**Kick-off: fine-pitch gear shaper cutter**

Our customers make small steel shafts with fine involute serrations that stop close beside a shoulder, where a hob can't reach. They need a gear shaper cutter, a toothed wheel that planes the serrations as it strokes and turns with the blank. Expect 500 a year, in small lots.

**The work.** Module 0.6, pressure angle 45°, with the tooth heights and fillet root of ISO 4156: addendum 0.24 mm, dedendum 0.36 mm, root fillet 0.15 mm. Shafts have 20 to 80 teeth and are cut soft.

**The machine.** It cuts on the push stroke, away from its spindle: 20 mm stroke, 480 strokes a minute, flooded with oil. The spindle has a plain 31.75 mm (1 1/4 inch) pilot and a flat shoulder 55 mm across. Its washer and thin M20 nut are 13 mm high together, with the spindle end inside that height. Washer and socket are up to 44 mm across. The nut clamps with 12 kN.

**Targets**
- Nothing, the nut included, may stand ahead of the cutting edges, from new to the last sharpening.
- At least 20 sharpenings of up to 0.25 mm each, always cutting the same serration.
- Cutting force of 1,000 N along the axis, with 200 N sideways at the edge, without yielding or slipping.
- No more than 75 mm in diameter and 32 mm high.
- Accuracy to DIN 1829 class A.

**The maker.** A toolroom that machines, hardens and grinds. Its hobbing machine cuts only parallel gears, and its lathe has no face-grooving tool.

## Design

**Where does the nut go?**

The cutter travels face first towards the shaft's shoulder, so whatever leads the edges can hit it. On a flat disc the nut stack would stand up to 13 mm proud. The nut has to sit inside the cutter, and still be inside after the last sharpening.

That sets the height. Twenty sharpenings of 0.25 mm use 5 mm, and I allow 6 mm, which is 24. Starting from the back face, I add 8 mm of web to clamp, 13 mm of washer and nut, 1 mm of clearance and 6 mm to grind away. The total is 28 mm, inside the 32 mm allowed. A recess just deep enough for a new cutter would save 6 mm of height, but the nut would lead the edges after four or five sharpenings.

The recess is 48 mm in diameter, 2 mm clear all round a 44 mm washer or socket. Outside it I keep a 3 mm wall, which makes the hub 54 mm and lets its back face sit wholly on the 55 mm shoulder.

**How many teeth?**

The cutter can have any tooth count, since one cutter of this module serves every shaft. The hub sets the lower limit: the tooth gaps must run out above it at the rear so that a grinding wheel can pass through. With 92 teeth the rear roots would lie at a radius of about 26.7 mm, below the 27 mm hub. Going up to the 75 mm limit adds gaps to grind. I take 106 teeth, which gives a 63.6 mm pitch circle and 65 mm over the tips. The rear roots are then at a radius of 30.93 mm, almost 4 mm clear of the hub.

The teeth are 14.5 mm long, so 8.5 mm still backs the edge at the end of life. Running them the full 28 mm would nearly double the grinding length for nothing. Behind them a 30° cone leads down to the hub, with a 2.5 mm radius where they meet.

**A tooth that survives sharpening**

A plain gear would rub behind its edge, so each slice of the cutter has to be a little smaller than the slice in front. If every slice is an involute on the same base circle, with less profile shift further back, the cutter still generates the same flanks after grinding. Only the centre distance changes.

I set tip relief at 3.5°, which gives about 2.5° square to the 45° flanks. Each millimetre ground off then takes 2 × tan 3.5° = 0.12 mm from the diameter. Over 6 mm the profile shift falls from +0.34 to −0.03 mm. Doubling the relief would double that fall, and the new edge has little to spare: its tip is only 0.21 mm wide before the corners are rounded.

The cutter's addendum is 0.36 mm, to cut the shaft's dedendum. Its own dedendum is 0.30 mm, which leaves 0.06 mm over the shaft's tips. The tooth is therefore 0.66 mm deep. Both tip corners have a 0.15 mm radius to cut the root fillet, with a land of about 0.09 mm left between them.

The rake face is a hollow cone of 5°. Because the edge lies on that cone while the tooth tapers, flanks ground to exactly 45° would cut slightly off-angle. I correct them: tan⁻¹[1 / (1 − tan 5° × tan 3.5°)] = 45.15°.

**Steel and loads**

Peak cutting speed is π × 0.020 m × 480 = 30 m/min, which suits high-speed steel in soft shafts under oil. Carbide would stand more speed than this machine offers, and its fine edges would chip more readily under 480 impacts a minute. I choose M2, hardened to about 64 HRC, with a PVD coating of about 3 µm. Bore, seat and back face stay bare, because they are fits.

The nut presses on a ring from 32.75 to 42.4 mm in diameter, about 570 mm², so the seat sees 12,000 / 570 = 21 MPa. This ring lies directly over the back face, so the web is squeezed and not bent.

The cutting force enters at one side. The edge is 7 mm outside the middle of the 3 mm wall. If only 20 mm of wall length carried it, bending would be 1,000 × 7 / (20 × 3² / 6) = 233 MPa, plus 17 MPa of direct compression. The 200 N acts 19 mm above this section and could add 200 × 19 / 30 = 127 MPa. The sum is 377 MPa. Even if the radius at the foot of the wall doubled it, 754 MPa would be far below the yield of hardened M2, which is over 2,000 MPa.

The sideways force makes 200 N × 32.5 mm = 6.5 N m. With a friction coefficient of 0.1 and the clamping taken straight under the seat, at a mean radius of 18.8 mm, the back face holds 12,000 × 0.1 × 0.0188 = 23 N m. A keyway would only put a notch in the hardened web, so the bore is plain.

The off-centre cut also tries to tip the cutter. Cutting and sideways forces together change the pressure at the rim of the back face by about 3 MPa, against an average clamping pressure of 12,000 / 1,364 = 8.8 MPa. If the clamping spreads evenly through the web, the face stays closed; at the rim, which lies outside the seat, that is still to be tested.

**Making it with this shop's machines**

At 500 a year in small lots, forging dies or powder tools would not pay. Each cutter starts as a slug of annealed bar. The back is turned first: face, hub, cone and bore. The plain part of the hub, almost 9 mm long, then gives the jaws a grip while the rake cone, recess and tip cone are turned. The foot of the recess wall has a 1.2 mm radius, because a sharp corner there could crack in the quench.

The hobbing machine can't follow tapered teeth, so a 1.5 mm ball mill roughs the gaps. A gap is only about 0.34 mm wide at its root, so the mill leaves the bottom and the final flanks to the grinder.

The seat has to be ground after hardening, and its wheel needs a groove to run out into. With no face-grooving tool, I circle a 2 mm ball mill round a 43.8 mm diameter, 0.3 mm below the seat. Its 4 mm shank then passes the recess wall by 0.1 mm, which is why the groove stands in from the corner. The floor outside the groove can't be reached by the wheel and stays as turned, 0.15 mm above the seat. A centred 44 mm washer ends over the groove and doesn't touch it.

After hardening and tempering, the back face is ground and lapped, then the seat and bore are ground. The bore is held to 31.75 +0.005/0 mm. On an arbor in that bore, the tip cone, flanks, tip corners and roots are ground, and the rake cone last. Coating follows at about 430 °C, below the 550 °C temper, so the steel keeps its hardness.

There is nothing to assemble, but the coating has to be bought in. The setter cleans the faces, slides the cutter on hub first, fits washer and nut, and checks run-out with a dial.

**Check against the brief**

- *Nothing ahead of the edges:* met. At the last sharpening the nut is 1 mm behind the tips and about 0.25 mm below the recess mouth. That 0.25 mm is thin, and a taller nut would use up sharpening length directly.
- *Sharpenings:* met, with 24 at 0.25 mm.
- *Same serration throughout:* the flanks meet it by geometry. The root fillet, estimated at 0.15 to 0.16 mm over 20 to 80 teeth, is to be tested with trial cuts from a new and a worn cutter.
- *Loads:* met by the workings above. Grip depends on clean faces and full nut force, though even a friction coefficient of 0.05 leaves 11 N m against 6.5 N m.
- *Size:* met, at 65 mm diameter and 28 mm high.
- *DIN 1829 class A:* to be tested on a gear measuring machine.
- *Volume:* to be tested. I estimate eight hours of tooth grinding per cutter, or 4,000 hours a year. This is the weakest point of the plan, and a dedicated gear grinder would be the remedy.

The thin, sharp edges also chip if knocked, so each cutter needs its own box.

design.py (build123d, millimetres) builds the pieces and their assembly, and ends with product, the parts list, where each made piece names the folder of its shop programs. Its other words: bodies: what moves as one, the first standing still; order: each copy with the way it comes from, and how far; part_of: the larger machine; yearly: how many are made in a year; spec: the ratings, loads, sizes and flows of such a product.

FILE: design.py
"""Gear shaper cutter with a deep counterbore, for 45 degree involute serrations."""
from math import acos, atan, cos, pi, radians, sin, tan

from build123d import *


# Teeth: an involute serration with the tooth heights and fillet root of ISO 4156, in a module made to order
TEETH = 106
MODULE = 0.6
PRESSURE_ANGLE = 45
TIP_D = 65  # at the cutting edge
ADDENDUM = 0.6 * MODULE
DEDENDUM = 0.5 * MODULE
CORNER_R = 0.25 * MODULE  # on both sides of each tip, cuts the work's fillet root
RAKE = 5  # the cutting face is a hollow cone
RELIEF = 3.5  # on tips and roots, which gives 2.5 square to each flank
TOOTH_LENGTH = 14.5
REGRIND = 6  # of it may be sharpened away

# Body: the back face lies at z = 0
BORE_D = 31.75  # takes the 1 1/4 inch pilot of the cutter spindle, +0.005/0
BORE_CHAMFER = 0.5
WEB = 8
NUT_STACK = 13  # the spindle's washer and thin M20 nut
NUT_CLEARANCE = 1  # behind the tips at the last sharpening, which keeps the nut inside the recess
HEIGHT = WEB + NUT_STACK + NUT_CLEARANCE + REGRIND
RECESS_D = 48  # takes the nut's washer, 44 across at most, and its socket
RECESS_CHAMFER = 0.4
RECESS_R = 1.2  # at the foot of the wall
LEDGE = 0.15  # the turned floor outside the groove stands so far above the ground seat
GROOVE_D = 43.8  # round the seat, where its grinding wheel runs out; set in from the wall for a ball mill's shank
GROOVE_R = 1
GROOVE_DEPTH = 0.3
HUB_D = 54
HUB_CHAMFER = 0.5
SHOULDER_ANGLE = 30  # cone from the hub to the rear ends of the teeth
SHOULDER_R = 2.5

MATERIAL = "high-speed steel M2"
RAKE_SLOPE = tan(radians(RAKE))
RELIEF_SLOPE = tan(radians(RELIEF))
PITCH_R = MODULE * TEETH / 2
# The flanks are corrected, so that their edge on the rake cone cuts the true pressure angle.
FLANK_ANGLE = atan(tan(radians(PRESSURE_ANGLE)) / (1 - RAKE_SLOPE * RELIEF_SLOPE))
BASE_R = PITCH_R * cos(FLANK_ANGLE)
TOOTH_END = HEIGHT - TOOTH_LENGTH
FLOOR = WEB + LEDGE
BORE, GROOVE, RECESS, HUB = BORE_D / 2, GROOVE_D / 2, RECESS_D / 2, HUB_D / 2
MOUTH = RECESS + RECESS_CHAMFER


def tip_radius(z):
    return TIP_D / 2 - (HEIGHT - z) * RELIEF_SLOPE


def root_radius(z):
    return tip_radius(z) - ADDENDUM - DEDENDUM


def rake_height(r):
    return HEIGHT - (TIP_D / 2 - r) * RAKE_SLOPE


def shoulder_height(r):
    return TOOTH_END - (tip_radius(TOOTH_END) - r) * tan(radians(SHOULDER_ANGLE))


def involute(angle):
    return tan(angle) - angle


def half_tooth(r, z):
    """Angle from the middle of a tooth to its flank. Each height is a gear with its own profile shift."""
    shift = tip_radius(z) - ADDENDUM - PITCH_R
    at_base = (pi * MODULE / 4 + shift * tan(FLANK_ANGLE)) / PITCH_R + involute(FLANK_ANGLE)
    return at_base - involute(acos(BASE_R / r))


def relieved_tooth():
    """One tooth on +x, sunk into the root cone and longer than the cutter's at both ends."""
    with BuildPart() as tooth:
        for z in (TOOTH_END - 1, HEIGHT + 1):
            foot, tip = root_radius(z) - 0.05, tip_radius(z)
            left = [(r * cos(half_tooth(r, z)), r * sin(half_tooth(r, z))) for r in (foot, (foot + tip) / 2, tip)]
            right = [(x, -y) for x, y in left]
            with BuildSketch(Plane.XY.offset(z)) as outline:
                with BuildLine():
                    ThreePointArc(left)
                    ThreePointArc(left[-1], (tip, 0), right[-1])
                    ThreePointArc(right)
                    Line(right[0], left[0])
                make_face()
                fillet(outline.vertices().sort_by(Axis.X)[-2:], CORNER_R)
        loft(ruled=True)
    return tooth.part


def make_cutter():
    tooth = relieved_tooth()
    hub_corner = (HUB, shoulder_height(HUB))
    wall_foot = (RECESS, FLOOR)
    outside = TIP_D / 2 + 1
    with BuildPart() as cutter:
        with Locations((0, 0, HEIGHT / 2)):
            Cone(root_radius(-1), root_radius(HEIGHT + 1), HEIGHT + 2)
        with PolarLocations(0, TEETH):
            add(tooth)
        with BuildSketch(Plane.XZ) as section:
            with BuildLine():
                Polyline(
                    (outside, rake_height(outside)), (MOUTH, rake_height(MOUTH)),  # rake face
                    (RECESS, rake_height(MOUTH) - RECESS_CHAMFER), wall_foot,  # recess
                    (GROOVE, FLOOR), (GROOVE, WEB), (BORE + BORE_CHAMFER, WEB),  # ledge and seat
                    (BORE, WEB - BORE_CHAMFER), (BORE, BORE_CHAMFER),  # bore
                    (BORE + BORE_CHAMFER, 0), (HUB - HUB_CHAMFER, 0),  # back face
                    (HUB, HUB_CHAMFER), hub_corner, (outside, shoulder_height(outside)),  # hub and shoulder
                    close=True,
                )
            make_face()
            fillet(section.vertices().sort_by_distance(hub_corner)[0], SHOULDER_R)
            fillet(section.vertices().sort_by_distance(wall_foot)[0], RECESS_R)
            with Locations((GROOVE, WEB - GROOVE_DEPTH + GROOVE_R)):
                Circle(GROOVE_R, mode=Mode.SUBTRACT)
        revolve(axis=Axis.Z, mode=Mode.INTERSECT)
    return cutter.part


if __name__ == "__main__":
    assembly = Compound(children=[
        Location((0, 0, 0)) * make_cutter(),  # Cutter-1
    ])

product = {
    "name": "Gear shaper cutter, module 0.6, 106 teeth",
    "yearly": 500,
    "part_of": "gear shaping machine",
    "pieces": {"Cutter": {"folder": "cutter", "material": MATERIAL, "finish": "#96593a PVD"}},  # bore, seat and back face stay bare
    "bodies": {"cutter": ["Cutter-1"]},
    "order": [{"put": ["Cutter-1"]}],
    "spec": {
        "size": [TIP_D, TIP_D, HEIGHT],
        "grams": 275,
        "mates": [["Cutter-1", "wheel bore 31.75"]],  # the plain 1 1/4 inch bore of a shaper cutter, not of a wheel
        "loads": [
            {"on": "Cutter-1", "newtons": 1000, "way": [0, 0, -1], "at": [PITCH_R, 0, rake_height(PITCH_R)]},  # the cut
            {"on": "Cutter-1", "newtons": 12000, "way": [0, 0, -1], "at": [(BORE + GROOVE) / 2, 0, WEB]},  # the nut, which bears all round the seat
        ],
    },
}
